We sell beginners' flying toys and need a ready-to-fly toy quadcopter with propeller guards, for first-time pilots at home and in the garden.
The handset and the USB charger already exist and are not part of this job.

1. Volume: 100,000 a year.
2. Size: no more than 340 x 340 mm in plan and 110 mm high, ready to fly.
3. Flying mass: no more than 110 g, battery included. It carries no payload.
4. Lift: at least 1.4 times its own weight at full throttle, so that a beginner can climb out of trouble.
5. Running time: 5.4 minutes on a charge, in mixed flying.
6. Supply: one 3.7 V lithium cell, about 21 W at full throttle. The charger's lead ends in a keyed two-pin connector of 3 mm pitch, which the battery must fit.
7. Control: our 2.4 GHz four-channel handset, at up to 100 m in the open.
8. Walls: when it flies into a flat wall at 2 m/s, at any heading, the blades must not touch the wall and nothing may break.
9. Falls: it must fly again after falls of 1.5 m onto a hard floor.
10. Blocked propeller: the motors must cut out within half a second, without damage.
11. Ground: it lands on short grass and carpet, so keep the belly at least 40 mm clear.
12. Wet: it will land on damp grass and be caught in light rain. Water that gets in must run out again, and the electronics must survive it.
13. Battery: an adult changes it without tools.
14. Repairs: the owner can replace propellers, guards and whatever it lands on with one small screwdriver.

**Design reasoning**

**What the numbers ask for**

At the 110 g limit, a fall of 1.5 m brings 0.110 x 9.81 x 1.5 = 1.6 J to one corner, and a wall at 2 m/s brings 0.22 J. Flight loads are far smaller, so crashes govern the outer parts. My working mass is 88 g. A rough count piece by piece comes nearer 99 g, so I check lift at 99 g.

A 450 mAh cell that lasts 5.4 minutes may give 0.45 x 60 / 5.4 = 5.0 A on average. Low current in hover matters more than top speed.

**Large slow propellers, so a gear**

For a given thrust, ideal hover power is inversely proportional to diameter. Small propellers directly on the motors need no gears, but at half the diameter they need twice the power. I choose 134 mm propellers on a 144 mm square, which leaves 10 mm between neighbouring discs.

At 5,800 rpm and a thrust coefficient of 0.10, each gives 0.10 x 1.225 x 96.7² x 0.134⁴ = 0.37 N, or 37.6 g. Four give 150 g. The coefficient is an assumption.

Each propeller then takes 4.7 mN m. A 7 x 20 mm brushed motor gives 0.75 mN m at 41,000 rpm. Even blocked, at 3.6 A instead of 1.4 A, it gives only about 1.9 mN m. Driving this propeller directly, it would stay below 41% of the thrust, or 62 g for all four, and the craft would stay on the ground. One spur stage of 9 and 64 teeth gives 0.75 x 7.11 x 0.88 = 4.7 mN m.

**Holding a 0.3 module gear in a toy shell**

The centres are 10.97 mm apart and the contact ratio is 1.34. With the centres 0.13 mm further apart it drops to 1.08. If one shell held the motor and another the shaft, two large ABS mouldings would set that distance. Instead one small carrier of glass-filled nylon holds both, so a single tool sets it.

The carrier also takes two oil-filled bronze bushes, 2 x 4 x 2 mm, with 12 mm between their centres. The stainless shaft runs in them with 0.03 mm of clearance and 0.2 mm of end play. In flight the gear's hub bears up on the lower bush, so the gear's press fit on the shaft carries the lift; at rest the shaft's collar sits on the upper one.

The wheel is acetal and the pinion nylon. The propeller sits on a hexagon, which carries the torque, and one M1.6 screw holds it down.

**A shell that closes round the drives**

Two ABS frames meet at a level seam 67 mm above the floor. The lower one has arm trays, gear cups and the battery bay. The upper one has arm roofs, lids and motor towers. Open trays let the drives and leads be laid in from above; closed tubular arms would mean threading every lead. Walls are 0.9 mm.

Eight screws from below join the frames, and the four at the pods also clamp the carriers. Each motor turns about 5.2 W of supply into 3.2 W at its shaft, so 2 W is heat. Four windows in each tower let it out.

**Guards over a quarter turn**

Full rings would keep out more, and with the rotors moved apart they would still fit 340 mm. But a quarter rim weighs about 1 g, so closing the four rings adds about 12 g. I keep a rim of about 90 degrees outboard of each rotor.

A flat wall touches the rims 151 mm from the centre, while the blades reach 139 mm. By themselves the guards would leave a gap of about 138 mm on each side, where a chair leg or a hand could reach the blades. A child's toy can't have that gap, so a separate rail joins each guard to the next, with a screw at each end. It lies flat, 4 mm wide and 2.4 mm high, to be stiffer against a push from the side. It still bends: on a rough sum, a chair leg hit at 2 m/s halfway from its middle to an end pushes it in over 25 mm, and the blades are 17 mm behind. It must be made stiffer, then tried. Four rails and their eight screws add about 6 g. Fingers can still pass over or under the rails, so the instructions warn to keep hands away from turning blades. That hazard stays open: closer bars are needed, or the buyer must say which blade test applies.

Guards, rails and legs are polypropylene, which bends a long way before it breaks. Each guard hooks into its lid with two claws and is locked by one screw. Each leg is a channel with 0.75 mm walls, a tenon in the arm and one screw.

**Battery out at the back**

The cell, 36 x 20 x 7.5 mm, slides into the belly from the rear and stands 11 mm out of the bay, where fingers can pinch it. A hinged cup covers that end and the folded plug pair, and swings 180 degrees out of the way. Two snap tongues hold it with an estimated 8 N, some 70 times the cell's weight.

**Current, leads and board**

Full throttle takes 5.7 A, or 21 W at 3.7 V. Four motors starting together take about 14 A, against 22 A for the cell in bursts and 15 A for the battery plugs. The motor plugs are rated at 3.6 A, exactly the starting current, so they have nothing in hand.

One board in the middle carries the controller, inertial sensor, radio and motor switches. It stops all four motors when one takes over 2 A for 0.2 s. A small slide switch works transistors that cut everything, motors included. Once its leads are soldered, the board gets an acrylic coating against water, with the sockets and the switch masked. Motor and lamp leads run on opposite sides of the arm's screws, each pair of 0.6 mm leads pinched in 1.1 mm slots.

**Making 100,000 a year**

All the shell, drive and guard plastics are injection moulded, with draft and openings along the draw where possible. The lower frame needs small slides for its hinge holes, and the door two for its knuckle. The shaft is cold headed from annealed 420 stainless wire, then knurled, drilled, tapped, hardened and tempered, and last ground at the journal. The foam pad is die cut. Motors, bushes, battery, connectors, lamps, hinge pin and screws are bought.

**Order of assembly and service**

Lenses, lamps and the foam pad go into the lower frame. Each drive is built on its carrier: bushes, motor with pinion, wheel slid sideways into mesh, then the shaft pressed down into the wheel. Drives and board follow, the leads are plugged in, and the upper frame and canopy close the shell.

Then come battery, door, propellers, guards, rails and legs. The owner can remove the last four with a cross-head screwdriver.

**Check against the brief**

1. Volume: met; every piece is moulded, headed, die cut, a circuit board or bought.
2. Size: met, at 303 x 303 x 98.4 mm over the guards and rails, within 340 x 340 x 110.
3. Mass: 88 to 99 g by estimate; to be weighed.
4. Lift: 150 / 99 = 1.5 by estimate; to be tested.
5. Running time: to be tested. Steady full throttle would empty the cell in 4.7 minutes, so 5.4 depends on gentler flying.
6. Supply: met for the cell, at 3.7 V and 21 W. The plug is keyed, with 3 mm pitch, but the buyer must confirm that the charger's is also a BT2.0 of the same polarity.
7. Range: to be tested; I estimate about 10 dB to spare at 100 m.
8. Walls: missed on a rough sum. The blades stand 12 mm clear when the rims just touch a flat wall. Stopping 0.22 J in 12 mm takes up to 37 N. In one guard's three spokes, 2.8 mm thick at the knee, that is about 90 MPa; polypropylene yields near 30. Before testing, the spokes must be stiffened or the rims moved out, for which 340 mm leaves 18 mm a side.
9. Falls: to be tested. One weak spot is the shaft. In annealed 304, which yields at about 205 MPa, the 1.97 mm journal would bend at 154 N mm, a push of 2.3 N on a blade tip. That is only 2.4 times the craft's weight, and what cold heading would add is uncertain. So the shaft is 420 stainless steel, hardened and tempered to yield at 1,000 MPa or more: 751 N mm, or 11 N on a blade tip. It rusts sooner, and drops must show whether it is strong enough.
10. Blocked propeller: missed at low throttle. The cut-out is set to 0.2 s, but below about 2 / 3.6 = 56% throttle a blocked motor never draws 2 A, so the limit must be made to fall with the throttle, then tested. Starting current must fall below 2 A within that time too, or the craft will refuse to start.
11. Ground clearance: met, with 50.7 mm under the door's hinge, against 40.
12. Wet: to be tested. The shell is open and drains through cups, arms and belly. The board is coated, but motors and plugs do get wet.
13. Battery: met; latch, slide and plug all work by hand.
14. Repairs: met for propellers, guards and legs, all with the same screwdriver. A guard's two rails are unscrewed first.

design.py (build123d, millimetres) builds the pieces and their assembly, and ends with product, the parts list, where each made piece names the folder of its shop programs. Its other words: bodies: what moves as one, the first standing still; joins: how the copies of a body hold; joints: a tree, each at 0 in the pose drawn; after: joints that move first; holds_by: the pair that keeps a setting, or hand, or load; stops: copies that meet at the end of a range; couples: gears, screws, belts and cables; cables: drawn only; order: each copy with the way it comes from, and how far; show: about six seconds of the product at work; comes_out: pulls right out; limbs: a latch, tab or flap that bends as part of its piece; yearly: how many are made in a year; spec: the ratings, loads, sizes and flows of such a product; aside: pushed off its place meanwhile; drives: what moves each axis; balances: it walks, flies, swims or balances. Part 1 of 2:

FILE: design.py
"""Toy quadcopter, 300 mm over its guards, with four geared brushed rotors. The nose points to -x."""
import copy
import functools
import math
from itertools import accumulate

from build123d import *


# ---- Layout. Heights count from the level seam between the frames; r runs along an arm, t across it.
SEAM = 67  # above the floor
ROTOR_SQUARE = 144
ARM_LENGTH = ROTOR_SQUARE / math.sqrt(2)
# Each arm: its direction, its rotor's sense from above, and the angle at which its blades stand.
ARMS = [(45, "CW", -50.5), (135, "CCW", 50.5), (225, "CW", -44), (315, "CCW", 54)]
WALL = 0.9
DRAFT = 0.6
RIB = 0.9

# ---- Screws and their bosses
SCREW_D, SCREW_LENGTH, GUARD_SCREW_LENGTH, LEG_SCREW_LENGTH, FLANGE_SCREW_D = 1.4, 5, 12, 6, 4.4
PILOT_D, CLEAR_D, HEAD_ROOM_D = 1.1, 1.6, 3.1
BOSS_D, WELL_D, WELL_FLOOR, GUARD_WELL_FLOOR = 3.2, 4.9, 1.0, 2.3
PILOT_DEPTH, PILOT_TIP_D = 4.9, 1  # deep pilots are drafted, and core their boss up to the wall
ROOT_SCREW_R, POD_SCREW_R, EAR_THICK = 30, 78, 1  # the pod's screw shuts it, and clamps the motor carrier's ear between the frames
ARM_SCREWS = [(ROOT_SCREW_R, 0), (POD_SCREW_R, -EAR_THICK)]  # r, top of the well
CANOPY_SCREWS = [(-36.5, 5.5), (34.5, 4)]  # x, top of the well: they differ, so that the canopy seats one way round only

# ---- Body. Half outlines run from the nose to the tail's corner; the tail ends in a point.
BODY_PLAN = [(-47.5, 0), (-46.9, 7), (-45, 13.5), (-41.5, 17.3), (-36, 19.2), (-24, 20.2), (-10, 20.9), (10, 20.9),
             (24, 20), (33, 19), (38.5, 17.5), (41, 14), (41.8, 8.5)]
TAIL_X = 45.5
BODY_LEAN = [(0, 0), (7, 0.4), (14.5, 2.5), (23, 2.8)]  # height, and how far the side has leant in there
HULL_PLAN = [(-46, 0), (-45.5, 6.5), (-43.9, 12.8), (-40.8, 16.4), (-35.5, 18), (-24, 17.8), (-10, 17.2), (10, 17.2),
             (24, 17), (32, 16.6), (37, 15.5), (39.5, 12.6), (40.3, 8)]
HULL_TAIL_X, HULL_Z = 43.5, -5
# Roof sections: x, crown, upper crease (y, z), lower crease (y, z), height at SHOULDER_Y.
SHOULDER_Y = 18.6
ROOF = [(-48, 6.5, (4.6, 5.4), (5.7, 4.8), 3.4), (-36, 13.8, (5.8, 11.5), (9.4, 8.4), 6.1),
        (-24, 18.4, (6.6, 16.6), (12, 11.3), 9.4), (-12, 20.3, (7, 19.2), (12.9, 13.5), 11.7),
        (0, 20.4, (7, 19.3), (12.9, 14.7), 12.6), (12, 19.2, (6.9, 18.1), (12.1, 14.6), 12.3),
        (24, 16.3, (6.8, 15.5), (10.5, 13.3), 10.7), (36, 12.3, (6.5, 11.8), (8.2, 10.7), 7.4),
        (48, 6.8, (5.2, 6.6), (6.4, 5.9), 3.2)]
CANOPY_Z, SEAM_GAP = 2.5, 0.2
# Ribbed panels: outline in plan, the x of each step, and the tilt of a scale.
PANELS = [([(-46, 6.3), (-39.5, 8.9), (-32, 11), (-24.5, 12.7), (-19.3, 13.5), (-18, 15.6), (-19.3, 17.7), (-32, 18.1),
            (-37, 17.7), (-41.3, 16), (-44.1, 13.2)], (-47, -42.4, -37.3, -32.2, -27.1, -22, -17.5), -5),
          ([(19.3, 15.8), (20.7, 14), (29.5, 11.3), (39, 8.6), (40.8, 9), (40.1, 13.8), (37.8, 16.7), (29, 18.1),
            (20.3, 17.7)], (19, 24.2, 28.7, 33.2, 37.7, 41.5), 5)]
SCALE_RISE, SCALE_GAP = 0.5, 0.4
CHEEK_LENGTH, CHEEK_Y, CHEEK_CORNER, CHEEK_GAP = 20.4, 16, 2.2, 0.2
BAND_LENGTH, BAND_Y, BAND_Z = 18, 21.2, 5.3  # the raised band along the foot of each cheek
SIDE_PAD_LENGTH, SIDE_PAD_Y, SIDE_PAD_Z = 10, 20.4, -3  # the pad under it, on the hull's side
HULL_VENT, HULL_VENT_PITCH = (7, 2.2), 3.6  # they drain the hull and cool the board
HULL_VENTS = [(-34, 8.6, 3), (-34, -8.6, 3), (11, -4.4, 3), (25.5, 0, 5), (36, 7.4, 2), (36, -7.4, 2)]  # x, y, how many side by side
# The bridge under the canopy that ties the cheeks and feeds them with melt
BRIDGE = [(6, 17.6), (13, 12.4), (15.9, 12.4), (15.95, 13), (17.2, 12.7), (18.7, 11.2), (16.5, 10.7), (12.4, 10.7), (5.4, 15.8)]
BRIDGE_WIDTH = 4

# ---- Arms: r, half width, ridge height.
ARM_ROWS = [(17, 8.8, 10), (92, 6.6, 4)]
EAVE_Z, KEEL_LAND, KEEL_LEAN = 1.5, 0.8, 3.8
SLOT_FROM, SLOT_TO, SLOT_WIDTH, SLOT_PITCH, SLOTS = (38.2, 5.7), (40.3, 2.6), 1.3, 3.6, 3
VENT_PANEL, VENT_SINK = [(36, 6.8), (39.4, 1.4), (49.8, 1.4), (46.4, 6.8)], 0.25
TONGUE_R, TONGUE_DEPTH, TONGUE_RISE, TONGUE_LEAD, TONGUE_PLAY = 56, 1.6, 1.5, 0.7, 0.15  # they guide the upper frame home
KEEL_DRAINS_R, KEEL_DRAIN_D = (59.5, 64.5, 69.5), 3.4
# Slotted ribs pinch the motor's pair of leads on one side of the screws and the lamp's on the other, under the seam
CLIPS_R, CLIP_T, CLIP_SLOT, CLIP_DEPTH, CLIP_LEAD = (ROOT_SCREW_R, TONGUE_R, 73), 3.1, 1.1, 1.6, 0.3

# ---- Pods, about the rotor's axis. Half outlines run from the outboard tip to the neck, each at its height.
POD_SEAM = [(16.3, 0), (15, 4.4), (11.3, 8.8), (6, 12.1), (0, 13.1), (-5.5, 11.8), (-10.5, 9.5), (-15.5, 7.6), (-21.5, 6.1)]
POD_TOP_Z, POD_FLOOR_Z = 6, -11
POD_LID = [(0, POD_SEAM),
           (3.4, [(16.1, 0), (14.8, 4.3), (11.1, 8.6), (5.9, 11.9), (0, 12.9), (-5.3, 11.5), (-9.5, 9.2), (-13, 6.5), (-15.4, 3.5)]),
           (POD_TOP_Z, [(15.3, 0), (14, 4), (10.5, 8), (5.6, 11.2), (0, 12.1), (-4.9, 10.8), (-8.5, 8.1), (-11.2, 5.7), (-13.3, 3.2)])]
POD_CUP = [(0, POD_SEAM),
           (-3, [(16.2, 0), (14.9, 4.3), (11.2, 8.7), (5.9, 12), (0, 13), (-5.5, 11.7), (-10.5, 9.3), (-15.5, 7.1), (-22, 4.2)]),
           (-7.4, [(15.2, 0), (14.1, 4.1), (10.8, 8.3), (5.7, 11.5), (0, 12.5), (-5.4, 11.3), (-10.2, 8.6), (-15, 5.8), (-20.8, 2.8)]),
           (POD_FLOOR_Z, [(11.6, 0), (11, 3.7), (8.9, 7.3), (4.9, 10.3), (0, 11.4), (-5, 10.3), (-9.2, 7.6), (-13, 5), (-16.5, 2.8)])]
BELT_OUT = 0.25  # the band round a cup, under the seam
TOWER_X, TOWER_D, TOWER_TOP, TOWER_DRAFT = -12, 13, 15.5, 1.5
TOWER_FOOT_D, TOWER_FOOT_RISE, TOWER_FOOT_HALF = 15.8, 0.4, 6.3  # the step that blends a tower into its arm's roof
STOP_R, STOP_ANGLE, STOP_GAP = 2.4, 45, 0.2  # two ribs in the tower trap the motor's rim, and leave its leads room to turn
WINDOW_WIDTH, WINDOW_SILL, WINDOW_REACH = 3.6, 8.6, 4.5
OUTER_SILL = 11.4  # of the window that faces the shaft
SHAFT_BOSS = [(7.9, 5.5), (7.6, 6.9), (5.8, 7.4), (5.4, 10.2), (5, 10.6)]  # radius, height
SHAFT_BOSS_ROOM = [(7, 4), (6.8, 6.1), (4.9, 6.6), (4.5, 9.7)]
STEM_HOLE_D = 6
POD_HOLES, POD_HOLE_D = [(1, 10), (-4.2, 8.6)], 2
GUARD_EYE_X, GUARD_POST, GUARD_WELL_Z = 13.2, (5.2, 9.3), -8.5
# Under each side post of a guard, a claw drops through the lid and slides in under a pad; the screw then locks it
CLAW_X, CLAW_Y, CLAW_TOE, CLAW_SLIDE, CLAW_PAD, CLAW_PLAY = (1.8, 5.4), (7.8, 10), 1.6, 1.3, 1.5, 0.1
CLAW_DEPTH = CLAW_PAD + CLAW_TOE
DRAIN_R, DRAIN_SPOKE, DRAINS = (2.9, 9.8), 1, 8  # too narrow for a finger
PINION_WINDOW_D, HUB_WINDOW_D = 4.4, 4  # in a cup's floor: room for the pinion's end and for the stubs of both gears' gates

# ---- Gear stage
MODULE, PINION_TEETH, GEAR_TEETH, SHIFT, PRESSURE_ANGLE, DEDENDUM = 0.3, 9, 64, 0.35, 20, 1.4
CENTRE_PLAY = 0.02  # long teeth: the contact ratio is 1.34, and 1.08 with the centres 0.13 further apart
MOTOR_X = -MODULE * (PINION_TEETH + GEAR_TEETH) / 2 - CENTRE_PLAY
MOTOR_D, MOTOR_LENGTH, MOTOR_SHAFT_D, MOTOR_SHAFT_OUT, MOTOR_Z = 7, 20, 1, 2.2, -7.6  # a 720 can
MOTOR_TOP, MOTOR_LEAD_AT = MOTOR_Z + MOTOR_LENGTH, (-1.2, 0.9)  # the leads come out of the end cap
MOTOR_KNURL_D, MOTOR_KNURL_ROOT_D, KNURL_RIBS, PINION_BORE = 1.06, 0.94, 10, 0.98
PINION_TIP_D, PINION_THINNING, PINION_FACE, TOOTH_LEAD = 3.48, 0.02, 2, 0.25
PINION_Z = MOTOR_Z - MOTOR_SHAFT_OUT  # a hollow anvil, clear of the gate's stub, presses it flush with the shaft's end
GEAR_TIP_D, GEAR_THINNING, GEAR_FACE, GEAR_Z = 19.68, 0.04, 1.5, PINION_Z + TOOTH_LEAD
GEAR_RIM_D, GEAR_WEB, GEAR_HUB_D, GEAR_HOLE_D, GEAR_HOLES_R, GEAR_HOLES = 16.6, 0.8, 3.5, 4.2, 5.3, 6
# Each seat stretches the glass-filled nylon by 0.7%, twice what damp and a hot motor take back.
# A bush is also caught by its shoulder and the collar or gear, a motor by its lip and the tower's ribs.
BUSH_PRESS, MOTOR_PRESS = 0.03, 0.05
BUSH_BORE, BUSH_D, BUSH_LENGTH, BUSH_Z = 2, 4, 2, (-5.5, 6.5)  # sintered bush 2 x 4 x 2
END_PLAY, BUSH_PROUD = 0.2, 0.1
JOURNAL_D, KNURL_D, KNURL_PRESS, COLLAR_D, COLLAR_HEIGHT, HEX_AF = 1.97, 1.6, 0.08, 3, 0.8, 2.5
GEAR_HUB_TOP = BUSH_Z[0] - END_PLAY / 2
COLLAR_Z = BUSH_Z[1] + BUSH_LENGTH + END_PLAY / 2
PROP_SCREW_D, PROP_SCREW_LENGTH, TAP_DRILL_D, TAP_DEPTH, TAP_DRILL_DEPTH = 1.6, 8, 1.25, 3.6, 4.4

# ---- Motor carrier
CARRIER_PARTING = -EAR_THICK
TUBE_D, TUBE_BORE, SLEEVE_D, LIP, LIP_R = 5.8, 3.3, 8.7, 0.8, 2.3
WEB, WEB_DEPTH, BEAM_DEPTH = 0.8, 3, 1.5
LUG_X, LUG_WIDTH, LUG_T, LEDGE_T, FORK_T, FORK_PLAY = -1, 2.8, (9.6, 11.7), 10.4, 10.9, 0.1  # a lug's fork straddles a step on its ledge
EAR_X, EAR_WIDTH = POD_SCREW_R - ARM_LENGTH, 3.4
EAR_CLIP_X, EAR_CLIP_HEIGHT = -18.6, 1.4  # it holds the motor's leads upright against the can

# ---- Propeller, from the top of its hub. Sections: x, leading edge (y, z), trailing edge (y, z), camber, thickness.
HUB_Z = 25
BLADE_ROOT = [(0, (-6, -2.5), (6, -2.5), 1.6, 1.6), (4.7, (-6, -1.3), (7, -4.1), 1.3, 1.4),
              (9.3, (-6, -0.9), (9.4, -5.5), 1.1, 1.2), (14, (-6, -0.9), (12.1, -7), 1.4, 1.05)]
BLADE = [BLADE_ROOT[-1], (63.8, (-5.1, -1.9), (5.1, -3.7), 0.7, 0.8), (65.4, (-4.8, -1.95), (4.9, -3.65), 0.65, 0.8),
         (66.5, (-4, -2), (4.3, -3.5), 0.5, 0.8), (67, (-2.8, -2.1), (3.2, -3.2), 0.3, 0.8)]
BLADE_EDGE = 0.7  # the thinnest edge that the melt fills
STEM_D, STEM_LENGTH, STEM_TOP, HUB_HOLE_D, HUB_HOLE_DEPTH = 5.2, 15.2, -1.3, 3.4, 4.4
HUB_FLOOR, HUB_CLEAR_D, SOCKET_DEPTH, SOCKET_PLAY, STEM_BORE = 5.2, 1.8, 4.8, 0.06, 3.4
SHAFT_TOP = HUB_Z - HUB_HOLE_DEPTH - HUB_FLOOR

# ---- Guard, from the pod's top
RIM_R, RIM_Z, RIM_SPAN = 77.8, 20.2, 89.2
RIM_MIDDLE, RIM_END = (2.7, 4.5), (2.4, 2.6)  # width, height
HOOK_TIP, HOOK_D = (51.8, 54), 2.9
FOOT_Z, FOOT_SECTION, POST_D, POST_HEIGHT, POST_ROUND = 2, (3.2, 3.7), 4.3, 4.2, 1.1
SPOKE_PATH, KNEE_R = [(12, FOOT_Z), (68.5, 3.8), (76.3, RIM_Z + 0.1)], 14  # radius, height
SPOKE_D = (3.4, 2.8, 2.4)  # root, knee, top
SPOKE_FAN, SPOKE_SHIFT = 31.8, 2
# A rail joins the ends of two neighbouring guards, on a boss at each
RAIL_BOSS = (RIM_Z - 1.5, RIM_Z + 2.5)  # its bottom and top
RAIL_X, RAIL_HALF = ((ARM_LENGTH + HOOK_TIP[0] + side * HOOK_TIP[1]) / math.sqrt(2) for side in (1, -1))
RAIL, RAIL_EYE = (4, 2.4), (5, 1.5)  # width or diameter, height

# ---- Leg: r, and height from the arm's underside
LEG_BACK = [(43, 0), (47.5, -4.3), (52, -8.8), (58.3, -15.7), (65, -25.7), (71, -37.7), (75.5, -48.3), (78.3, -56.5)]
LEG_EDGE = [(31.2, -1.6), (35, -6.2), (41, -11.5), (51.3, -20), (60, -29), (67, -40.5), (71.2, -51.5), (72.7, -58.2)]
LEG_HALF, LEG_TAPER, LEG_WALL, LEG_TOP, LEG_ROUND = 3.9, 0.042, 0.75, 1, 1.2
LEG_RIB, LEG_RIB_RISE = [(50.5, 2), (78, 1.2)], 0.4  # r, half width
KNOB_R, KNOB_D, KNOB_HEIGHT, KNOB_CORE_D = 77.8, 10.6, 3.2, 6.6
HEEL_R, HEEL_D = 77.1, 8.7  # the knob's inboard side runs straight down to the floor
LEG_SCREW_R, LEG_BOSS_TOP = 36.6, 1.5
TENON_R, TENON_HALF, TENON_HEIGHT, TENON_TOP, TENON_PLAY = (33.5, 42.7), 3.1, 2.4, 1.4, 0.1  # it plugs into a socket in the arm
LEG_WEB_R, LEG_WEB_DEPTH = 43, 10  # a web ties the flanks where the leg leaves the arm

# ---- Lamps
LAMP_R, LENS_D, LENS_FLANGE_D, LENS_WALL, LENS_PLAY = 50.5, 4.9, 6, 0.8, 0.2
LED_D, LED_FLANGE_D, LED_FLANGE, LED_HEIGHT, LED_LEADS = 3, 3.8, 1, 5.16, 4  # 3 mm LED
LENS_Z = HULL_Z + WALL

# ---- Battery bay and door
BAY_FRONT, BAY_REAR, BAY_HALF, BAY_Z, BAY_ROUND, BAY_DRAFT = -26.5, 2, 11.6, -13.9, 2, 1.5
BATTERY, BATTERY_X = (36, 20, 7.5), -5  # it stands 11 out of the bay, to be pinched by its sides once the door is open
BATTERY_END, BATTERY_Z = BATTERY_X + BATTERY[0] / 2, BAY_Z + WALL
STRAP_HALF, SHUT_OFF = 4, 3  # straps roof the battery, over slots in the floor
SPRUE_X, SPRUE_D, SPRUE_BRIDGE = -6.4, 3.4, 5.4  # the stub of the sprue, on a bridge between those slots
PAD, PAD_CORNER, PAD_SQUEEZE = (6, 7, 3), 1, 0.8  # on the bay's front wall: it presses the battery against the door's sill
PAD_X, PAD_Z = BATTERY_END - BATTERY[0] - PAD[2] + PAD_SQUEEZE, BATTERY_Z + BATTERY[2] / 2
HINGE_X, HINGE_Z, HINGE_R, HINGE_PLAY, KNUCKLE_HALF, HINGE_HALF = 0, -14.7, 1.6, 0.2, 4.3, 7.2
PIN_D, PIN_LENGTH, PIN_KNURL_D, PIN_KNURL_ROOT_D, PIN_KNURL_LENGTH = 1.2, 14, 1.28, 1.16, 2.2
DOOR_REAR, DOOR_HALF, DOOR_GAP, DOOR_SWING = 30.2, 12.9, 0.1, 180
DOOR_Z, DOOR_VENT, DOOR_VENT_PITCH, DOOR_VENTS, DOOR_VENTS_X = HULL_Z - DOOR_GAP, (7.6, 5), 6.6, 3, (7.9, 18.6)
SILL_HEIGHT, SILL_THICK, SILL_HALF = 2.8, 1.2, 6
GRIP_X, GRIP_HALF = 23.5, 7  # the thumb rib under the door; it is also the stop, against the bay's floor
# A tongue in each side of the door snaps over a catch in the hull; together they hold about 8 N.
LATCH_X, LATCH_THICK, LATCH_ROOT_Z, LATCH_SLIT, LATCH_BITE, LATCH_NOSE, LATCH_BEND = (20.2, 26.6), 1.25, -11.9, 1, 0.9, 2.3, 5.3
CATCH_Y, CATCH_Z, CATCH_SLOT = 13.15, 0.3, [(19.9, 30.9), (10.3, 13.05)]
HATCH, COMB_Y, COMB_Z = [(10.5, 17.5), (4.6, 11.7)], 3.5, -1.8  # the socket's leads are pinched in a comb, and come down beside the battery's way

# ---- Flight board and what stands on it
BOARD, BOARD_CORNER, BOARD_Z, BOARD_HOLE_PITCH = (39, 32, 0.6), 2, 0.8, (34, 27.6)
BOARD_TOP = BOARD_Z + BOARD[2]
PIN_PITCH, PLUG_OUT = 1.25, 1.2
ARM_SOCKET, ARM_SOCKET_AT = (4.2, 5.5, 4.8), (11.2, 12.9)  # for a motor: Micro-Lock Plus 1.25, 2 pins
LAMP_SOCKET, LAMP_SOCKET_AT = (3.2, 4.25, 4.2), (17.3, 8.3)  # PicoBlade 1.25, 2 pins
CELL_SOCKET, CELL_PIN_PITCH, CELL_PLUG_OUT = (3.6, 6.4, 6.5), 3, 4
CELL_PADS_AT = (14, -1)  # where the socket's leads are soldered through the board
CELL_PAIR_X, CELL_PAIR_END, CELL_PAIR_Z = 20.7, (CELL_SOCKET[2] + CELL_PLUG_OUT) / 2, BATTERY_Z + CELL_SOCKET[0] / 2
SOCKET_WALL, SOCKET_FLOOR, KEY_WIDTH = 0.5, 1.2, 1.2
SWITCH, SWITCH_AT, SWITCH_KNOB, SWITCH_KNOB_OUT, SWITCH_TRAVEL = (8.6, 3.6, 3.5), (-3, 14.2), 1.5, 8, 2  # SS12D00G8 slide switch
SLIDER = (4, 2.4, 2)
AERIAL_AT, AERIAL_TIP = (-18, 0), (-42, -13.5, -0.5)  # a quarter wave, 31 along the wire


# ======== Shapes that several pieces use
ON_BASE = (Align.CENTER, Align.CENTER, Align.MIN)


def tan(degrees):
    return math.tan(math.radians(degrees))


def both_sides(half):
    """A half outline that starts on the centre line, with its mirror image before it."""
    return [(x, -y) for x, y in half[:0:-1]] + list(half)


def mitres(points):
    """For each corner of a closed outline, the step that moves both of its sides in by 1."""
    sides = [Vector(b) - Vector(a) for a, b in zip(points, points[1:] + points[:1])]
    sense = math.copysign(1, sum(Vector(p).cross(s).Z for p, s in zip(points, sides)))
    normals = [Vector(-s.Y, s.X).normalized() * sense for s in sides]
    return [(a + b) / (1 + a.dot(b)) for a, b in zip(normals[-1:] + normals, normals)]


def moved_in(points, inset):
    return [(x + m.X * inset, y + m.Y * inset) for (x, y), m in zip(points, mitres(points))]


def stacked(levels, wall=0.0, pointed=False):
    """A solid through level outlines (z, points), from the seam on; with wall, the room in it, open at the seam."""
    way = math.copysign(1, levels[1][0])
    ins = [mitres(points) for _, points in levels]
    curved = len(levels[0][1]) - pointed
    first = levels[0][1][:curved]
    run = [0, *accumulate(math.dist(a, b) for a, b in zip(first, first[1:]))]

    def lean(k, i):
        (z0, a), (z1, b) = levels[k], levels[k + 1]
        return (Vector(b[i]) - Vector(a[i])).dot((ins[k][i] + ins[k + 1][i]).normalized()) / abs(z1 - z0)

    def corner(k, i):
        z, points = levels[k]
        if not wall:
            return Vector(*points[i], z)
        if k == 0:
            step = Vector(wall * math.hypot(1, lean(0, i)) - lean(0, i) / 2, -0.5)
        else:
            a = Vector(1, -lean(k - 1, i)).normalized()
            b = Vector(1, -lean(k, i)).normalized() if k < len(levels) - 1 else Vector(0, -1)
            step = (a + b) * wall / (1 + a.dot(b))
        return Vector(*points[i], z + way * step.Y) + ins[k][i] * step.X

    wires = []
    for k in range(len(levels)):
        ring = [corner(k, i) for i in range(len(levels[k][1]))]
        straight = ring[curved - 1:] + ring[:1]
        wires.append(Wire([Edge.make_spline(ring[:curved], parameters=run),
                           *(Edge.make_line(a, b) for a, b in zip(straight, straight[1:]))]))
    return Solid.make_loft(wires, ruled=True)


def post(d, z0, z1, at=(0, 0), draft=DRAFT):
    """A round boss, or the pin that cores a hole: d across at its tip z1, and widening toward its root z0."""
    plane = Plane((*at, z0), z_dir=(0, 0, z1 - z0))
    if not draft:
        return Solid.make_cylinder(d / 2, abs(z1 - z0), plane)
    return Solid.make_cone(d / 2 + abs(z1 - z0) * tan(draft), d / 2, abs(z1 - z0), plane)


def rib(x0, x1, y0, y1, z0, z1, draft=DRAFT):
    """A drafted rib: these sizes at its tip z1, and thickening toward its root z0."""
    with BuildPart() as part:
        with BuildSketch(Plane(((x0 + x1) / 2, (y0 + y1) / 2, z1))):
            Rectangle(abs(x1 - x0), abs(y1 - y0))
        extrude(amount=z0 - z1, taper=-draft)
    return part.part


def turned(profile):
    """A solid of revolution about z from (radius, height) points."""
    with BuildPart() as part:
        with BuildSketch(Plane.XZ):
            Polygon(*profile, align=None)
        revolve(axis=Axis.Z)
    return part.part


def prism(points, z0, z1):
    with BuildPart() as part:
        with BuildSketch(Plane.XY.offset(z0)):
            Polygon(*points, align=None)
        extrude(amount=z1 - z0, dir=(0, 0, 1))
    return part.part


def bar(points, plane, half):
    """A section in that plane, drawn out by half to each side."""
    with BuildPart() as part:
        with BuildSketch(plane):
            Polygon(*points, align=None)
        extrude(amount=half, both=True)
    return part.part


def opening(xs, ys, z0, z1, corner=0.4):
    """An upright hole with round corners between these x and these y."""
    with BuildPart() as part:
        with BuildSketch(Plane((sum(xs) / 2, sum(ys) / 2, z0))):
            RectangleRounded(abs(xs[1] - xs[0]), abs(ys[1] - ys[0]), corner)
        extrude(amount=z1 - z0)
    return part.part


def clip_slot(at, top, depth):
    """The section of a slot that pinches leads, with its mouth flared."""
    half = [(CLIP_SLOT / 2, top - depth), (CLIP_SLOT / 2, top - CLIP_LEAD), (CLIP_SLOT / 2 + 2 * CLIP_LEAD, top + CLIP_LEAD)]
    return [(at + t, z) for t, z in half] + [(at - t, z) for t, z in half[::-1]]


def left_and_right(*shapes):
    return [*shapes, *(shape.mirror(Plane.XZ) for shape in shapes)]


def on_arms(*shapes):
    return [Rot(0, 0, angle) * copy.deepcopy(shape) for angle, _, _ in ARMS for shape in shapes]


def on_pod(*shapes):
    return [Pos(ARM_LENGTH, 0) * shape for shape in shapes]


def pair(x, y):
    return [(x, y), (x, -y)]


# ======== The skin: each gives the outside or, with a wall, the room in it
@functools.cache
def roof(wall=0.0):
    """The canopy's faceted top, wider and longer than the body."""
    with BuildPart() as part:
        for k, (x, crown, upper, lower, shoulder) in enumerate(ROOF):
            before, after = ROOF[max(k - 1, 0)], ROOF[min(k + 1, len(ROOF) - 1)]
            fall = (after[2][1] - before[2][1]) / (after[0] - before[0])
            bevel = (upper[1] - lower[1]) / (lower[0] - upper[0])
            flank = (lower[1] - shoulder) / (SHOULDER_Y - lower[0])
            eave = (SHOULDER_Y + 4, shoulder - 4 * flank)
            top, middle, side = (wall * math.hypot(1, fall, slope) for slope in (0.1, bevel * 0.8, flank))
            half = [(upper[0] - wall * 0.2, upper[1] - middle + wall * 0.1), (lower[0], lower[1] - middle),
                    (eave[0], eave[1] - side), (eave[0], -4 - wall)]
            with BuildSketch(Plane.YZ.offset(x)):
                with BuildLine():
                    ThreePointArc((-half[0][0], half[0][1]), (0, crown - top), half[0])
                    Polyline(*half, *[(-y, z) for y, z in half[::-1]])
                make_face()
        loft()
    return part.part


@functools.cache
def body_sides(wall=0.0):
    outline = both_sides(BODY_PLAN) + [(TAIL_X, 0)]
    return stacked([(z, moved_in(outline, lean)) for z, lean in BODY_LEAN], wall, pointed=True)


@functools.cache
def body(wall=0.0):
    with BuildPart() as part:
        add(body_sides(wall))
        add(roof(wall), mode=Mode.INTERSECT)
    return part.part


@functools.cache
def hull(wall=0.0):
    return stacked([(0, both_sides(BODY_PLAN) + [(TAIL_X, 0)]), (HULL_Z, both_sides(HULL_PLAN) + [(HULL_TAIL_X, 0)])],
                   wall, pointed=True)


def arm_at(r):
    """Half width and ridge height of an arm."""
    (r0, *root), (r1, *end) = ARM_ROWS
    return [a + (b - a) * (r - r0) / (r1 - r0) for a, b in zip(root, end)]


@functools.cache
def arm(side, wall=0.0):
    """An arm's roof (side 1) or keel (side -1)."""
    with BuildPart() as part:
        for r in (ARM_ROWS[0][0] - wall, ARM_ROWS[1][0] + wall):
            half, ridge = arm_at(r)
            past = -side * (wall + 0.3) if wall > 0 else 0
            if side > 0:
                points = [(half, past), (half - 0.05, EAVE_Z), (0, ridge), (0.05 - half, EAVE_Z), (-half, past)]
            else:
                points = [(half, past), (half - 0.05, -KEEL_LAND), (half - KEEL_LEAN, HULL_Z)]
                points += [(-t, z) for t, z in points[::-1]]
            with BuildSketch(Plane.YZ.offset(r)):
                Polygon(*moved_in(points, wall), align=None)
        loft(ruled=True)
    return part.part


@functools.cache
def pod(side, wall=0.0):
    return stacked([(z, both_sides(half)) for z, half in (POD_LID if side > 0 else POD_CUP)], wall)


def tower(wall=0.0):
    r, top, foot = TOWER_D / 2 - wall, TOWER_TOP - wall, 1 - 1.2 * wall
    edge = 0.4 - wall / 4
    return Pos(TOWER_X, 0) * turned([(0, foot), (r + (top - foot) * tan(TOWER_DRAFT), foot), (r, top - edge), (r - edge, top), (0, top)])


def cheek(draft, gap=0.0):
    """The patch of each side that belongs to the upper frame."""
    with BuildPart() as part:
        with BuildSketch(Plane.XY.offset(1)):
            with Locations(*pair(0, CHEEK_Y + 5)):
                RectangleRounded(CHEEK_LENGTH + 2 * gap, 10 + 2 * gap, CHEEK_CORNER + gap)
        extrude(amount=16, taper=draft)
    return part.part


def vent_panels(margin=0.0):
    return [prism(moved_in([(r, side * t) for r, t in VENT_PANEL], -margin), 0.5, 12) for side in (1, -1)]


def trough(length, half, top, wall):
    """A drafted trough under the hull, with its mouth at x = 0 and its closed end toward -x."""
    grow, past = (top - HULL_Z) * tan(BAY_DRAFT) - wall, wall / 3
    with BuildPart() as part:
        with BuildSketch(Plane.XY.offset(top)) as plan:
            with Locations((past + grow + wall, 0)):
                Rectangle(length + past + 2 * grow + wall, 2 * (half + grow), align=(Align.MAX, Align.CENTER))
            fillet(plan.vertices().group_by(Axis.X)[0], BAY_ROUND + 0.6 - wall)
        extrude(amount=BAY_Z + wall - top, taper=BAY_DRAFT)
        fillet(part.edges().group_by(Axis.Z)[0].sort_by(Axis.X)[:-1], BAY_ROUND - wall)
    return part.part


def bay(wall=0.0):
    """The battery bay under the hull, open to the rear."""
    return Pos(BAY_REAR, 0) * trough(BAY_REAR - BAY_FRONT, BAY_HALF, HULL_Z + 0.4 + wall, wall)


def bay_spine(front, top):
    """The two wedges along the bay's middle that give the slots in its floor, the straps over them and the pad's seat."""
    with BuildPart() as part:
        for z in (HINGE_Z - 2 * HINGE_R, top):
            x = front + (z - PAD_Z) * tan(DRAFT)
            with BuildSketch(Plane((x, 0, z))):
                Rectangle(BAY_REAR + 1 - x, 2 * (STRAP_HALF + (HULL_Z - z) * tan(SHUT_OFF)), align=(Align.MIN, Align.CENTER))
        loft(ruled=True)
        add(rib(SPRUE_X - SPRUE_BRIDGE / 2, SPRUE_X + SPRUE_BRIDGE / 2, -BAY_HALF, BAY_HALF, 0, HINGE_Z - 3 * HINGE_R, SHUT_OFF), mode=Mode.SUBTRACT)
    return part.part


def hinge_bore(d, y0, y1):
    return Solid.make_cylinder(d / 2, abs(y1 - y0), Plane((HINGE_X, y0, HINGE_Z), z_dir=(0, y1 - y0, 0)))


def hinge_lead(d, y):
    """The chamfer at the mouth y of a hinge's bore."""
    return Solid.make_cone(d / 2 + CLIP_LEAD, d / 2, CLIP_LEAD, Plane((HINGE_X, y, HINGE_Z), z_dir=(0, -y, 0)))


# ======== Canopy
@functools.cache
def scales():
    """The stepped scales of the four ribbed panels: slices of a raised patch of the roof, each tilted about its middle."""
    found = []
    for outline, steps, tilt in PANELS:
        with BuildPart() as patch:
            add(prism(outline, 0, 20))
            add(Pos(0, 0, SCALE_RISE) * roof(), mode=Mode.INTERSECT)
            add(roof(WALL / 2), mode=Mode.SUBTRACT)
        for x0, x1 in zip(steps, steps[1:]):
            with BuildPart() as step:
                with Locations(((x0 + x1) / 2, 0)):
                    Box(x1 - x0 - SCALE_GAP, 60, 60)
                add(patch.part, mode=Mode.INTERSECT)
            tilted = step.part.rotate(Axis(step.part.center(), (0, 1, 0)), -tilt)
            found += [tilted, tilted.mirror(Plane.XZ)]
    return found


@functools.cache
def canopy_outside():
    with BuildPart() as part:
        add(body())
        add(scales())
        split(bisect_by=Plane.XY.offset(CANOPY_Z))
        add(cheek(-DRAFT, CHEEK_GAP), mode=Mode.SUBTRACT)
    return part.part


@functools.cache
def canopy_bosses():
    with BuildPart() as part:
        for x, z in CANOPY_SCREWS:
            add(post(BOSS_D, 16, z, (x, 0)))
            add(post(PILOT_TIP_D, z, 14, (x, 0)) & roof(WALL), mode=Mode.SUBTRACT)
        add(roof(WALL / 2), mode=Mode.INTERSECT)
    return part.part


def make_canopy():
    with BuildPart() as part:
        add(canopy_outside())
        add(body(WALL), mode=Mode.SUBTRACT)
        add(on_arms(arm(1, -SEAM_GAP)), mode=Mode.SUBTRACT)
        add(canopy_bosses())
    return part.part


# ======== Upper frame: arm roofs, pod lids, motor towers and side cheeks
@functools.cache
def lid_outside():
    """A pod's lid with its tower, windows, shaft boss and holes, about the rotor's axis."""
    with BuildPart() as part:
        add([pod(1), tower(), turned([(0, SHAFT_BOSS[0][1]), *SHAFT_BOSS, (0, SHAFT_BOSS[-1][1])])])
        for angle in (0, 90, 180, 270):
            sill, half = WINDOW_SILL if angle else OUTER_SILL, WINDOW_WIDTH / 2
            face = Plane((TOWER_X, 0, 0), x_dir=(0, 1, 0), z_dir=(1, 0, 0)).rotated((0, 0, angle))
            with BuildSketch(face.offset(WINDOW_REACH)) as window:
                Polygon((0.2 - half, sill), (half - 0.2, sill), (half + 0.1, TOWER_TOP + 1), (-half - 0.1, TOWER_TOP + 1), align=None)
                fillet(window.vertices().group_by(Axis.Y)[0], 1.1)
            extrude(amount=3, mode=Mode.SUBTRACT)
        add(lid_holes(), mode=Mode.SUBTRACT)
    return part.part


def lid_holes():
    top = POD_TOP_Z + 0.5
    holes = [post(STEM_HOLE_D, SHAFT_BOSS[-1][1] + 1, SHAFT_BOSS_ROOM[-1][1] - 0.5, draft=0),
             post(CLEAR_D, top, POD_TOP_Z - WALL, (GUARD_EYE_X, 0), 0) + post(CLEAR_D, 0, POD_TOP_Z - WALL, (GUARD_EYE_X, 0))]
    holes += left_and_right(opening((CLAW_X[0] + CLAW_SLIDE - 1.5 * CLAW_PLAY, CLAW_X[1] + CLAW_SLIDE + CLAW_PLAY),
                                    (CLAW_Y[0] - CLAW_PLAY, CLAW_Y[1] + CLAW_PLAY), POD_TOP_Z - 2, top))
    return holes + [post(POD_HOLE_D, top, POD_TOP_Z - 2, at, 0) for hole in POD_HOLES for at in pair(*hole)]


def tower_foot():
    r = ARM_LENGTH + TOWER_X
    with BuildPart() as part:
        add(post(TOWER_FOOT_D, 1, POD_TOP_Z, (r, 0)))
        add(rib(r - TOWER_FOOT_D, r - TOWER_D / 4, -TOWER_FOOT_HALF, TOWER_FOOT_HALF, 1, POD_TOP_Z), mode=Mode.INTERSECT)
        add(Pos(0, 0, TOWER_FOOT_RISE) * arm(1), mode=Mode.INTERSECT)
        add(on_pod(tower(WALL / 2)), mode=Mode.SUBTRACT)
    return part.part


@functools.cache
def upper_limb(wall=0.0):
    """One arm's roof and its pod's lid."""
    with BuildPart() as part:
        add(arm(1, wall))
        for panel in vent_panels(0.6 if wall else 0):
            add(panel - arm(1, wall + VENT_SINK), mode=Mode.SUBTRACT)
        if wall:
            boss = turned([(0, SHAFT_BOSS_ROOM[0][1]), *SHAFT_BOSS_ROOM, (0, SHAFT_BOSS_ROOM[-1][1])])
            add(on_pod(pod(1, wall), tower(wall), boss))
        else:
            add(on_pod(lid_outside()))
            add(tower_foot())
            (r0, t0), (r1, t1) = SLOT_FROM, SLOT_TO
            with BuildSketch(Plane.XY.offset(1)):
                for k in range(SLOTS):
                    for side in (1, -1):
                        SlotCenterPoint(((r0 + r1) / 2 + k * SLOT_PITCH, side * (t0 + t1) / 2), (r1 + k * SLOT_PITCH, side * t1), SLOT_WIDTH)
            extrude(amount=10, mode=Mode.SUBTRACT)
    return part.part


@functools.cache
def upper_outside():
    with BuildPart() as band:
        add(cheek(DRAFT))
        Box(120, 60, 2 * CANOPY_Z)
        add(body(), mode=Mode.INTERSECT)
    with BuildPart() as part:
        add([band.part, *left_and_right(rib(-BAND_LENGTH / 2, BAND_LENGTH / 2, SHOULDER_Y, BAND_Y, 0, BAND_Z))])
        add(on_arms(upper_limb()))
    return part.part


@functools.cache
def upper_room():
    with BuildPart() as part:
        add(body(WALL))
        add(on_arms(upper_limb(WALL)))
    return part.part


@functools.cache
def upper_bosses():
    """What hangs inside one arm and lid: screw bosses, pads for the guard's claws, ribs on the carrier's lugs and stops over the motor."""
    with BuildPart() as lid:
        add(post(BOSS_D + 0.2, POD_TOP_Z, 0, (GUARD_EYE_X, 0)))
        add(rib(GUARD_EYE_X + 1, GUARD_EYE_X + 4, -1.2, 1.2, POD_TOP_Z, 0))
        add(left_and_right(rib(CLAW_X[0] - 0.6, GUARD_POST[0], CLAW_Y[0] - 1, 14, POD_TOP_Z, POD_TOP_Z - CLAW_PAD + CLAW_PLAY / 2),
                           rib(LUG_X - RIB / 2, LUG_X + RIB / 2, LUG_T[0] + 0.4, 14, POD_TOP_Z, 0)))
        add(pod(1, WALL / 2), mode=Mode.INTERSECT)
    with BuildPart() as stops:
        stop = rib(STOP_R, TOWER_D / 2, -RIB / 2, RIB / 2, TOWER_TOP, MOTOR_TOP + STOP_GAP)
        add([Pos(MOTOR_X, 0) * Rot(0, 0, side * STOP_ANGLE) * stop for side in (1, -1)])
        add(tower(WALL / 2), mode=Mode.INTERSECT)
    with BuildPart() as part:
        for r, _ in ARM_SCREWS:
            add(post(BOSS_D, 12, 0, (r, 0)))
            add(post(PILOT_TIP_D, 0, arm_at(r)[1] - 1.3, (r, 0)), mode=Mode.SUBTRACT)
        add(arm(1, WALL / 2), mode=Mode.INTERSECT)
        add(on_pod(lid.part - lid_holes(), stops.part))
    return part.part


@functools.cache
def bridge():
    with BuildPart() as part:
        with BuildSketch(Plane.YZ):
            Polygon(*BRIDGE, *[(-y, z) for y, z in BRIDGE[::-1]], align=None)
        extrude(amount=BRIDGE_WIDTH / 2, both=True)
    return part.part


def make_upper_frame():
    with BuildPart() as part:
        add(upper_outside())
        add(upper_room(), mode=Mode.SUBTRACT)
        add([*on_arms(upper_bosses()), bridge()])
    return part.part


# ======== Lower frame: hull, battery bay, arm keels and pod cups
def screw_well(at, top, bottom, floor=WELL_FLOOR):
    """The room for a screw that is driven from below, up through a well that ends at top."""
    return post(HEAD_ROOM_D, bottom, top - floor, at) + post(CLEAR_D, top - floor - 0.5, top, at, 0)


def tenon(grow, z0, z1):
    """The block on a leg's root, in the arm's own frame, larger by grow all round."""
    return rib(TENON_R[0] - grow, TENON_R[1] + grow, -TENON_HALF - grow, TENON_HALF + grow, z0, z1)


@functools.cache
def lower_pins():
    """The holes that go from outside up into the lower frame's bosses."""
    arm_pins = [screw_well((r, 0), top, HULL_Z - 0.5) for r, top in ARM_SCREWS]
    seat = HULL_Z + TENON_HEIGHT
    arm_pins += [screw_well((ARM_LENGTH + GUARD_EYE_X, 0), 0, POD_FLOOR_Z - 0.5, GUARD_WELL_FLOOR),
                 tenon(TENON_PLAY, HULL_Z - 0.5, seat) + post(PILOT_D, seat, LEG_BOSS_TOP, (LEG_SCREW_R, 0), 0)]
    return [*on_arms(*arm_pins), *(screw_well((x, 0), top, HULL_Z - 0.5) for x, top in CANOPY_SCREWS)]


def lug_bores():
    """The holes for the door's pin in the two lugs under the bay's mouth."""
    return [hinge_bore(PIN_D, side * HINGE_HALF, side * KNUCKLE_HALF) + hinge_lead(PIN_D, side * HINGE_HALF) for side in (1, -1)]


def belt(wall=0.0):
    return stacked([(z, moved_in(both_sides(half), -BELT_OUT)) for z, half in POD_CUP[:2]], wall)


def side_pads(wall=0.0):
    x, y = SIDE_PAD_LENGTH / 2 - wall, SIDE_PAD_Y - wall
    return rib(-x, x, -y, y, -0.2, SIDE_PAD_Z + wall)


@functools.cache
def lower_outside():
    with BuildPart() as cup:
        add([pod(-1), belt()])
        add(post(WELL_D, -1.5, GUARD_WELL_Z, (GUARD_EYE_X, 0)))
        with BuildSketch(Plane.XY.offset(POD_FLOOR_Z)):  # drains, and windows under the gears
            Circle(DRAIN_R[1])
            Circle(DRAIN_R[0], mode=Mode.SUBTRACT)
            with PolarLocations(0, DRAINS // 2, start_angle=180 / DRAINS, angular_range=180):
                Rectangle(30, DRAIN_SPOKE, mode=Mode.SUBTRACT)
            Circle(HUB_WINDOW_D / 2)
            with Locations((MOTOR_X, 0)):
                Circle(PINION_WINDOW_D / 2)
        extrude(amount=WALL + 0.3, mode=Mode.SUBTRACT)
    with BuildPart() as limb:
        add([arm(-1), *on_pod(cup.part)])
        holes = [(LAMP_R, LENS_D + LENS_PLAY), *((r, KEEL_DRAIN_D) for r in KEEL_DRAINS_R)]
        add([post(d, HULL_Z, LENS_Z + 0.3, (r, 0), 0) for r, d in holes], mode=Mode.SUBTRACT)
    with BuildPart() as belly:
        add(bay())
        with BuildSketch(Plane.XZ):
            with Locations((HINGE_X, HINGE_Z)):
                Circle(HINGE_R)
                Rectangle(2 * HINGE_R, HINGE_R, align=(Align.CENTER, Align.MIN))
        extrude(amount=HINGE_HALF, both=True)
        add(post(SPRUE_D, BAY_Z, HINGE_Z - HINGE_R, (SPRUE_X, 0), 2))
        add(bay_spine(PAD_X, HULL_Z), mode=Mode.SUBTRACT)
    through_floor = (HULL_Z, HULL_Z + WALL + 0.3)
    with BuildPart() as part:
        add([hull(), side_pads(), belly.part, *on_arms(limb.part)])
        with BuildSketch(Plane.XY.offset(HULL_Z)):  # the switch's slot and the vents
            with Locations(SWITCH_AT):
                RectangleRounded(SWITCH_KNOB + SWITCH_TRAVEL + 1, SWITCH_KNOB + 0.7, 0.4)
            for x, y, count in HULL_VENTS:
                with Locations((x, y)), GridLocations(0, HULL_VENT_PITCH, 1, count):
                    SlotOverall(*HULL_VENT)
        extrude(amount=WALL + 0.3, mode=Mode.SUBTRACT)
        add([opening(*HATCH, *through_floor), *left_and_right(opening(*CATCH_SLOT, *through_floor))], mode=Mode.SUBTRACT)
    return part.part


@functools.cache
def lower_room():
    with BuildPart() as part:
        add(bay(WALL))
        add(bay_spine(BAY_FRONT, HULL_Z + WALL), mode=Mode.SUBTRACT)
        add([hull(WALL), side_pads(WALL), *on_arms(arm(-1, WALL) + on_pod(pod(-1, WALL), belt(WALL)))])
    return part.part


def board_holes():
    return [(sx * BOARD_HOLE_PITCH[0] / 2, sy * BOARD_HOLE_PITCH[1] / 2) for sx in (1, -1) for sy in (1, -1)]


@functools.cache
def lower_bosses():
    """What stands inside the lower frame: screw wells, posts, ledges, leg sockets, clips, tongues and the door's catches."""
    root = HULL_Z + WALL / 2
    with BuildPart() as cup:
        add([post(WELL_D, POD_FLOOR_Z, 0, (GUARD_EYE_X, 0)), rib(GUARD_EYE_X, GUARD_EYE_X + 4, -1.2, 1.2, POD_FLOOR_Z, 0)])
        ledge = (LUG_X - RIB / 2, LUG_X + RIB / 2)
        add(left_and_right(rib(*ledge, LEDGE_T, 14, POD_FLOOR_Z, CARRIER_PARTING), rib(*ledge, FORK_T + FORK_PLAY, 14, CARRIER_PARTING, -FORK_PLAY, 0)))
        add(pod(-1, WALL / 2), mode=Mode.INTERSECT)
    inner = arm_at(TONGUE_R)[0] - WALL - TONGUE_PLAY
    tongue = [(inner, 0), (inner, TONGUE_RISE - 1.5 * TONGUE_LEAD), (inner - TONGUE_LEAD, TONGUE_RISE), (inner - TONGUE_DEPTH, TONGUE_RISE),
              (inner - TONGUE_DEPTH, 0)]
    with BuildPart() as limb:
        for r in CLIPS_R:
            reach = ARM_ROWS[0][1] if r == TONGUE_R else CLIP_T + CLIP_SLOT / 2 + CLIP_LEAD + RIB
            add(rib(r - RIB / 2, r + RIB / 2, -reach, reach, root, 0))
            add([bar(clip_slot(side * CLIP_T, 0, CLIP_DEPTH), Plane.YZ.offset(r), RIB) for side in (1, -1)], mode=Mode.SUBTRACT)
        add([post(WELL_D, root, top, (r, 0)) for r, top in ARM_SCREWS])
        add(tenon(TENON_PLAY + WALL + 0.1, root, -CLIP_DEPTH))
        add(arm(-1, WALL / 2), mode=Mode.INTERSECT)
        add(post(BOSS_D, -CLIP_DEPTH, LEG_BOSS_TOP, (LEG_SCREW_R, 0)))
        add(left_and_right(bar(tongue, Plane.YZ.offset(TONGUE_R), RIB / 2)))
        add(on_pod(cup.part))
    with BuildPart() as part:
        add(on_arms(limb.part))
        add([post(WELL_D, root, top, (x, 0)) for x, top in CANOPY_SCREWS])
        add([post(BOSS_D, root, BOARD_Z, at) for at in board_holes()])
        add([post(PILOT_D, BOARD_Z, BOARD_Z - PILOT_DEPTH, at, 0) for at in board_holes()], mode=Mode.SUBTRACT)
        add(left_and_right(rib(LATCH_X[0] - 0.2, LATCH_X[1] + 1, CATCH_Y, CATCH_Y + RIB, root, CATCH_Z)))
        add(rib(*HATCH[0], COMB_Y - RIB / 2, COMB_Y + RIB / 2, root, COMB_Z))
        add([bar(clip_slot(CELL_PADS_AT[0] + side * CELL_PIN_PITCH / 2, COMB_Z, CLIP_DEPTH), Plane.XZ.offset(-COMB_Y), RIB) for side in (1, -1)],
            mode=Mode.SUBTRACT)
    return part.part


def make_lower_frame():
    with BuildPart() as part:
        add(lower_outside())
        add(lower_room(), mode=Mode.SUBTRACT)
        add(lower_bosses())
        add([*lower_pins(), *lug_bores()], mode=Mode.SUBTRACT)
    return part.part


# ======== Battery door
def door_cup(wall=0.0):
    front = BAY_REAR + DOOR_GAP
    return Pos(front, 0) * Rot(0, 0, 180) * trough(DOOR_REAR - front, DOOR_HALF, DOOR_Z + wall, wall)


def door_side(z):
    """The y of the door's drafted side, which its tongues carry on."""
    return DOOR_HALF + (z - HULL_Z) * tan(BAY_DRAFT)


BARB_TIP = (CATCH_Y + LATCH_BITE, CATCH_Z + LATCH_BITE)


def door_tongue():
    """Its barb lies on the catch at 45 degrees, and leads in at 25."""
    heel, top, foot = CATCH_Z - CATCH_Y + door_side(CATCH_Z), BARB_TIP[1] + LATCH_NOSE, BATTERY_Z - WALL / 3
    section = [(door_side(foot) - LATCH_THICK, foot), (door_side(LATCH_ROOT_Z), LATCH_ROOT_Z), (door_side(heel), heel), BARB_TIP,
               (BARB_TIP[0] - LATCH_NOSE * tan(25), top), (door_side(top) - LATCH_THICK, top)]
    return bar(section, Plane.YZ.offset(sum(LATCH_X) / 2), (LATCH_X[1] - LATCH_X[0]) / 2)


def door_slits():
    return left_and_right(*(rib(x, x + way * LATCH_SLIT, DOOR_HALF - 2.5, DOOR_HALF + 0.5, HULL_Z, LATCH_ROOT_Z) for x, way in zip(LATCH_X, (-1, 1))))


def knuckle_bore():
    d = PIN_D + HINGE_PLAY
    return hinge_bore(d, -KNUCKLE_HALF, KNUCKLE_HALF) + [hinge_lead(d, side * KNUCKLE_HALF) for side in (1, -1)]


def make_battery_door():
    """A cup round the battery's end and its plug. It swings down and right back under the bay; the origin is the frames'."""
    neck = BAY_REAR + 2 * HINGE_R
    with BuildPart() as part:
        add(door_cup())
        add(door_cup(WALL), mode=Mode.SUBTRACT)
        add(left_and_right(door_tongue()))
        add(door_slits(), mode=Mode.SUBTRACT)
        with BuildSketch(Plane.XZ):
            with Locations((HINGE_X, HINGE_Z)):
                Circle(HINGE_R)
            Polygon((HINGE_X, HINGE_Z - HINGE_R), (HINGE_X + HINGE_R / 2, HINGE_Z - HINGE_R), (neck - HINGE_R, BAY_Z), (neck - HINGE_R, HINGE_Z + HINGE_R),
                    (HINGE_X, HINGE_Z + HINGE_R), align=None)
        extrude(amount=KNUCKLE_HALF, both=True)
        top = BATTERY_Z + SILL_HEIGHT
        add(bar([(BATTERY_END, BATTERY_Z), (BATTERY_END, top - 0.8), (BATTERY_END + 0.3, top), (BATTERY_END + SILL_THICK, top),
                 (BATTERY_END + SILL_THICK, BATTERY_Z)], Plane.XZ, SILL_HALF))
        add(rib(GRIP_X - RIB / 2, GRIP_X + RIB / 2, -GRIP_HALF, GRIP_HALF, BAY_Z, 2 * HINGE_Z - BAY_Z))
        with BuildSketch(Plane.XY.offset(BAY_Z)):
            with Locations(*[(x, 0) for x in DOOR_VENTS_X]), GridLocations(0, DOOR_VENT_PITCH, 1, DOOR_VENTS):
                RectangleRounded(*DOOR_VENT, 1.5)
        extrude(amount=WALL, mode=Mode.SUBTRACT)
        add(knuckle_bore(), mode=Mode.SUBTRACT)
    return part.part


# ======== Rotor drive
def lead_in(d, z, way, at=(0, 0), size=0.3):
    """The chamfer at the mouth z of a bore that runs up (way 1) or down (-1) from it."""
    return Solid.make_cone(d / 2 + size, d / 2, size, Plane((*at, z), z_dir=(0, 0, way)))

def make_motor_carrier():
    """Shaft tube and motor sleeve, with two forked lugs and a screw ear; the origin is on the rotor's axis at the seam."""
    mid = CARRIER_PARTING
    bottom, top = BUSH_Z[0] + BUSH_PROUD, BUSH_Z[1] + BUSH_LENGTH - BUSH_PROUD
    with BuildPart() as part:
        for d, x, z0, z1 in ((TUBE_D, 0, bottom, top), (SLEEVE_D, MOTOR_X, MOTOR_Z - LIP, 0)):
            add(Pos(x, 0) * turned([(0, z0), (d / 2 - (mid - z0) * tan(DRAFT), z0), (d / 2, mid), (d / 2 - (z1 - mid) * tan(DRAFT), z1), (0, z1)]))
        with Locations((MOTOR_X - LIP_R, 0, MOTOR_Z)):  # the lip stays only where the gear doesn't run
            Box(SLEEVE_D, 2 * SLEEVE_D, LIP, align=(Align.MIN, Align.CENTER, Align.MAX), mode=Mode.SUBTRACT)
        with BuildSketch(Plane.XY.offset(mid)):
            with Locations(*pair(LUG_X, sum(LUG_T) / 2)):
                RectangleRounded(LUG_WIDTH, LUG_T[1] - LUG_T[0], 0.3)
            with Locations(*pair(LUG_X, FORK_T + 1)):
                Rectangle(RIB + 2 * FORK_PLAY, 2, mode=Mode.SUBTRACT)
            SlotCenterPoint(((EAR_X + MOTOR_X) / 2, 0), (EAR_X, 0), EAR_WIDTH)
        extrude(amount=EAR_THICK)
        for depth, plan in ((WEB_DEPTH, (MOTOR_X, 0, -WEB / 2, WEB / 2)), (BEAM_DEPTH, (LUG_X - WEB / 2, LUG_X + WEB / 2, -LUG_T[0] - 0.4, LUG_T[0] + 0.4))):
            add(rib(*plan, 0, mid - depth, 0))
        add(rib(EAR_CLIP_X - RIB / 2, EAR_CLIP_X + RIB / 2, -EAR_WIDTH / 2, EAR_WIDTH / 2, 0, EAR_CLIP_HEIGHT, 0))
        add(bar(clip_slot(0, EAR_CLIP_HEIGHT, EAR_CLIP_HEIGHT), Plane.YZ.offset(EAR_CLIP_X), RIB), mode=Mode.SUBTRACT)
        add([post(CLEAR_D, 0, mid, (EAR_X, 0), 0), *carrier_bores(1), *carrier_bores(-1)], mode=Mode.SUBTRACT)
    return part.part


def carrier_bores(side):
    """The carrier's bores that open upward (side 1) or downward (-1)."""
    seat, motor = BUSH_D - BUSH_PRESS, (MOTOR_X, 0)
    bottom, top = BUSH_Z[0] + BUSH_PROUD, BUSH_Z[1] + BUSH_LENGTH - BUSH_PROUD
    if side < 0:
        return [post(seat, bottom, BUSH_Z[0] + BUSH_LENGTH, draft=0), lead_in(seat, bottom, 1, size=0.2)]
    return [post(seat, top, BUSH_Z[1], draft=0), lead_in(seat, top, -1, size=0.2), post(TUBE_BORE, BUSH_Z[1], BUSH_Z[0] + BUSH_LENGTH),
            post(MOTOR_D - MOTOR_PRESS, 0, MOTOR_Z, motor, 0), lead_in(MOTOR_D - MOTOR_PRESS, 0, -1, motor)]


def involute_teeth(teeth, shift, tip_d, thinning):
    """The outline of a spur gear, with a tooth on +x."""
    pitch, angle = MODULE * teeth / 2, math.radians(PRESSURE_ANGLE)
    base, root = pitch * math.cos(angle), pitch - MODULE * (DEDENDUM - shift)
    thickness = MODULE * (math.pi / 2 + 2 * shift * math.tan(angle)) - thinning

    def flank(r, side, k):
        roll = math.acos(min(base / r, 1))
        half = thickness / (2 * pitch) + math.tan(angle) - angle - math.tan(roll) + roll
        a = 2 * math.pi * k / teeth + side * half
        return r * math.cos(a), r * math.sin(a)

    start = max(base, root)
    radii = (start, (start + tip_d / 2) / 2, tip_d / 2)
    with BuildSketch() as sketch:
        with BuildLine():
            for k in range(teeth):
                for side in (-1, 1):
                    ThreePointArc(*(flank(r, side, k) for r in radii))
                    if root < base:
                        Line(flank(root, side, k), flank(base, side, k))
                Line(flank(tip_d / 2, -1, k), flank(tip_d / 2, 1, k))
                Line(flank(root, 1, k), flank(root, -1, k + 1))
        make_face()
    return sketch.sketch


def make_main_gear():
    outline, hub = involute_teeth(GEAR_TEETH, -SHIFT, GEAR_TIP_D, GEAR_THINNING), GEAR_HUB_TOP - GEAR_Z
    with BuildPart() as part:
        extrude(outline, amount=GEAR_FACE, dir=(0, 0, 1))
        add(post(GEAR_RIM_D, GEAR_FACE, GEAR_WEB, draft=5), mode=Mode.SUBTRACT)
        add(post(GEAR_HUB_D, GEAR_WEB, hub))
        fillet(part.edges().filter_by(GeomType.CIRCLE).filter_by_position(Axis.Z, GEAR_WEB - 0.01, GEAR_WEB + 0.01), 0.3)
        with PolarLocations(GEAR_HOLES_R, GEAR_HOLES):
            Hole(GEAR_HOLE_D / 2)
        Hole((KNURL_D - KNURL_PRESS) / 2)
        add(lead_in(KNURL_D - KNURL_PRESS, hub, -1, size=0.1), mode=Mode.SUBTRACT)
    return part.part


def make_pinion():
    outline = involute_teeth(PINION_TEETH, SHIFT, PINION_TIP_D, PINION_THINNING)
    with BuildPart() as part:
        extrude(outline, amount=PINION_FACE, dir=(0, 0, 1))
        tip = PINION_TIP_D / 2
        add(turned([(tip - 2 * TOOTH_LEAD, 0), (tip + 1, 0), (tip + 1, TOOTH_LEAD + 0.5)]), mode=Mode.SUBTRACT)
        Hole(PINION_BORE / 2)
        add(lead_in(PINION_BORE, PINION_FACE, -1, size=0.2), mode=Mode.SUBTRACT)
    return part.part


def make_rotor_shaft():
    """Knurled seat with a shoulder for the gear, journal, collar and tapped hexagon; the origin is at its lower end."""
    seat, collar, top = GEAR_HUB_TOP - GEAR_Z, COLLAR_Z - GEAR_Z, SHAFT_TOP - GEAR_Z
    with BuildPart() as part:
        add(turned([(0, 0), (KNURL_D / 2 - 0.3, 0), (KNURL_D / 2, 0.5), (KNURL_D / 2, seat), (JOURNAL_D / 2, seat),
                    (JOURNAL_D / 2, collar), (COLLAR_D / 2, collar), (COLLAR_D / 2, collar + COLLAR_HEIGHT), (0, collar + COLLAR_HEIGHT)]))
        with BuildSketch(Plane.XY.offset(top)):
            RegularPolygon(HEX_AF / 2, 6, major_radius=False)
        extrude(amount=collar + COLLAR_HEIGHT - top)
        with Locations((0, 0, top)):
            Hole(PROP_SCREW_D / 2, TAP_DEPTH)
            Hole(TAP_DRILL_D / 2, TAP_DRILL_DEPTH)
    return part.part


def blade_line(row, face):
    """Points (y, z) on a blade section's back (face 1), camber line (0) or underside (-1)."""
    _, (y0, z0), (y1, z1), camber, thick = row
    return [(y0 + (y1 - y0) * u, z0 + (z1 - z0) * u + 4 * u * (1 - u) * camber
             + face * (BLADE_EDGE + (thick - BLADE_EDGE) * math.sqrt(4 * u * (1 - u))) / 2) for u in (0, 0.25, 0.5, 0.75, 1)]


def blade_lofts():
    """The section rows of a propeller's middle and of its two blades."""
    def opposite(rows):
        return [(-x, (-trail[0], trail[1]), (-lead[0], lead[1]), camber, thick) for x, lead, trail, camber, thick in rows[::-1]]

    return [(opposite(BLADE_ROOT[1:]) + BLADE_ROOT, False), (BLADE, True), (opposite(BLADE), True)]


def through(points):
    """The poles of the quartic Bezier curve that passes through five evenly spaced points."""
    weights = [(12, 0, 0, 0, 0), (-13, 48, -36, 16, -3), (26 / 3, -128 / 3, 80, -128 / 3, 26 / 3), (-3, 16, -36, 48, -13), (0, 0, 0, 0, 12)]
    return [tuple(sum(w * p[i] for w, p in zip(row, points)) / 12 for i in (0, 1)) for row in weights]


def hub_holes():
    """The screw's recess from above, and the shaft's socket from below."""
    floor = -HUB_HOLE_DEPTH - HUB_FLOOR
    with BuildPart() as socket:
        with BuildSketch(Plane.XY.offset(floor)):
            RegularPolygon((HEX_AF + SOCKET_PLAY) / 2, 6, major_radius=False)
        extrude(amount=-SOCKET_DEPTH)
        add([post(STEM_BORE, -STEM_LENGTH, floor - SOCKET_DEPTH), lead_in(HEX_AF + 0.1, floor - SOCKET_DEPTH, 1, size=(STEM_BORE - HEX_AF - 0.1) / 2)])
    return post(HUB_HOLE_D, 1, -HUB_HOLE_DEPTH) + post(HUB_CLEAR_D, 0, floor, draft=0), socket.part
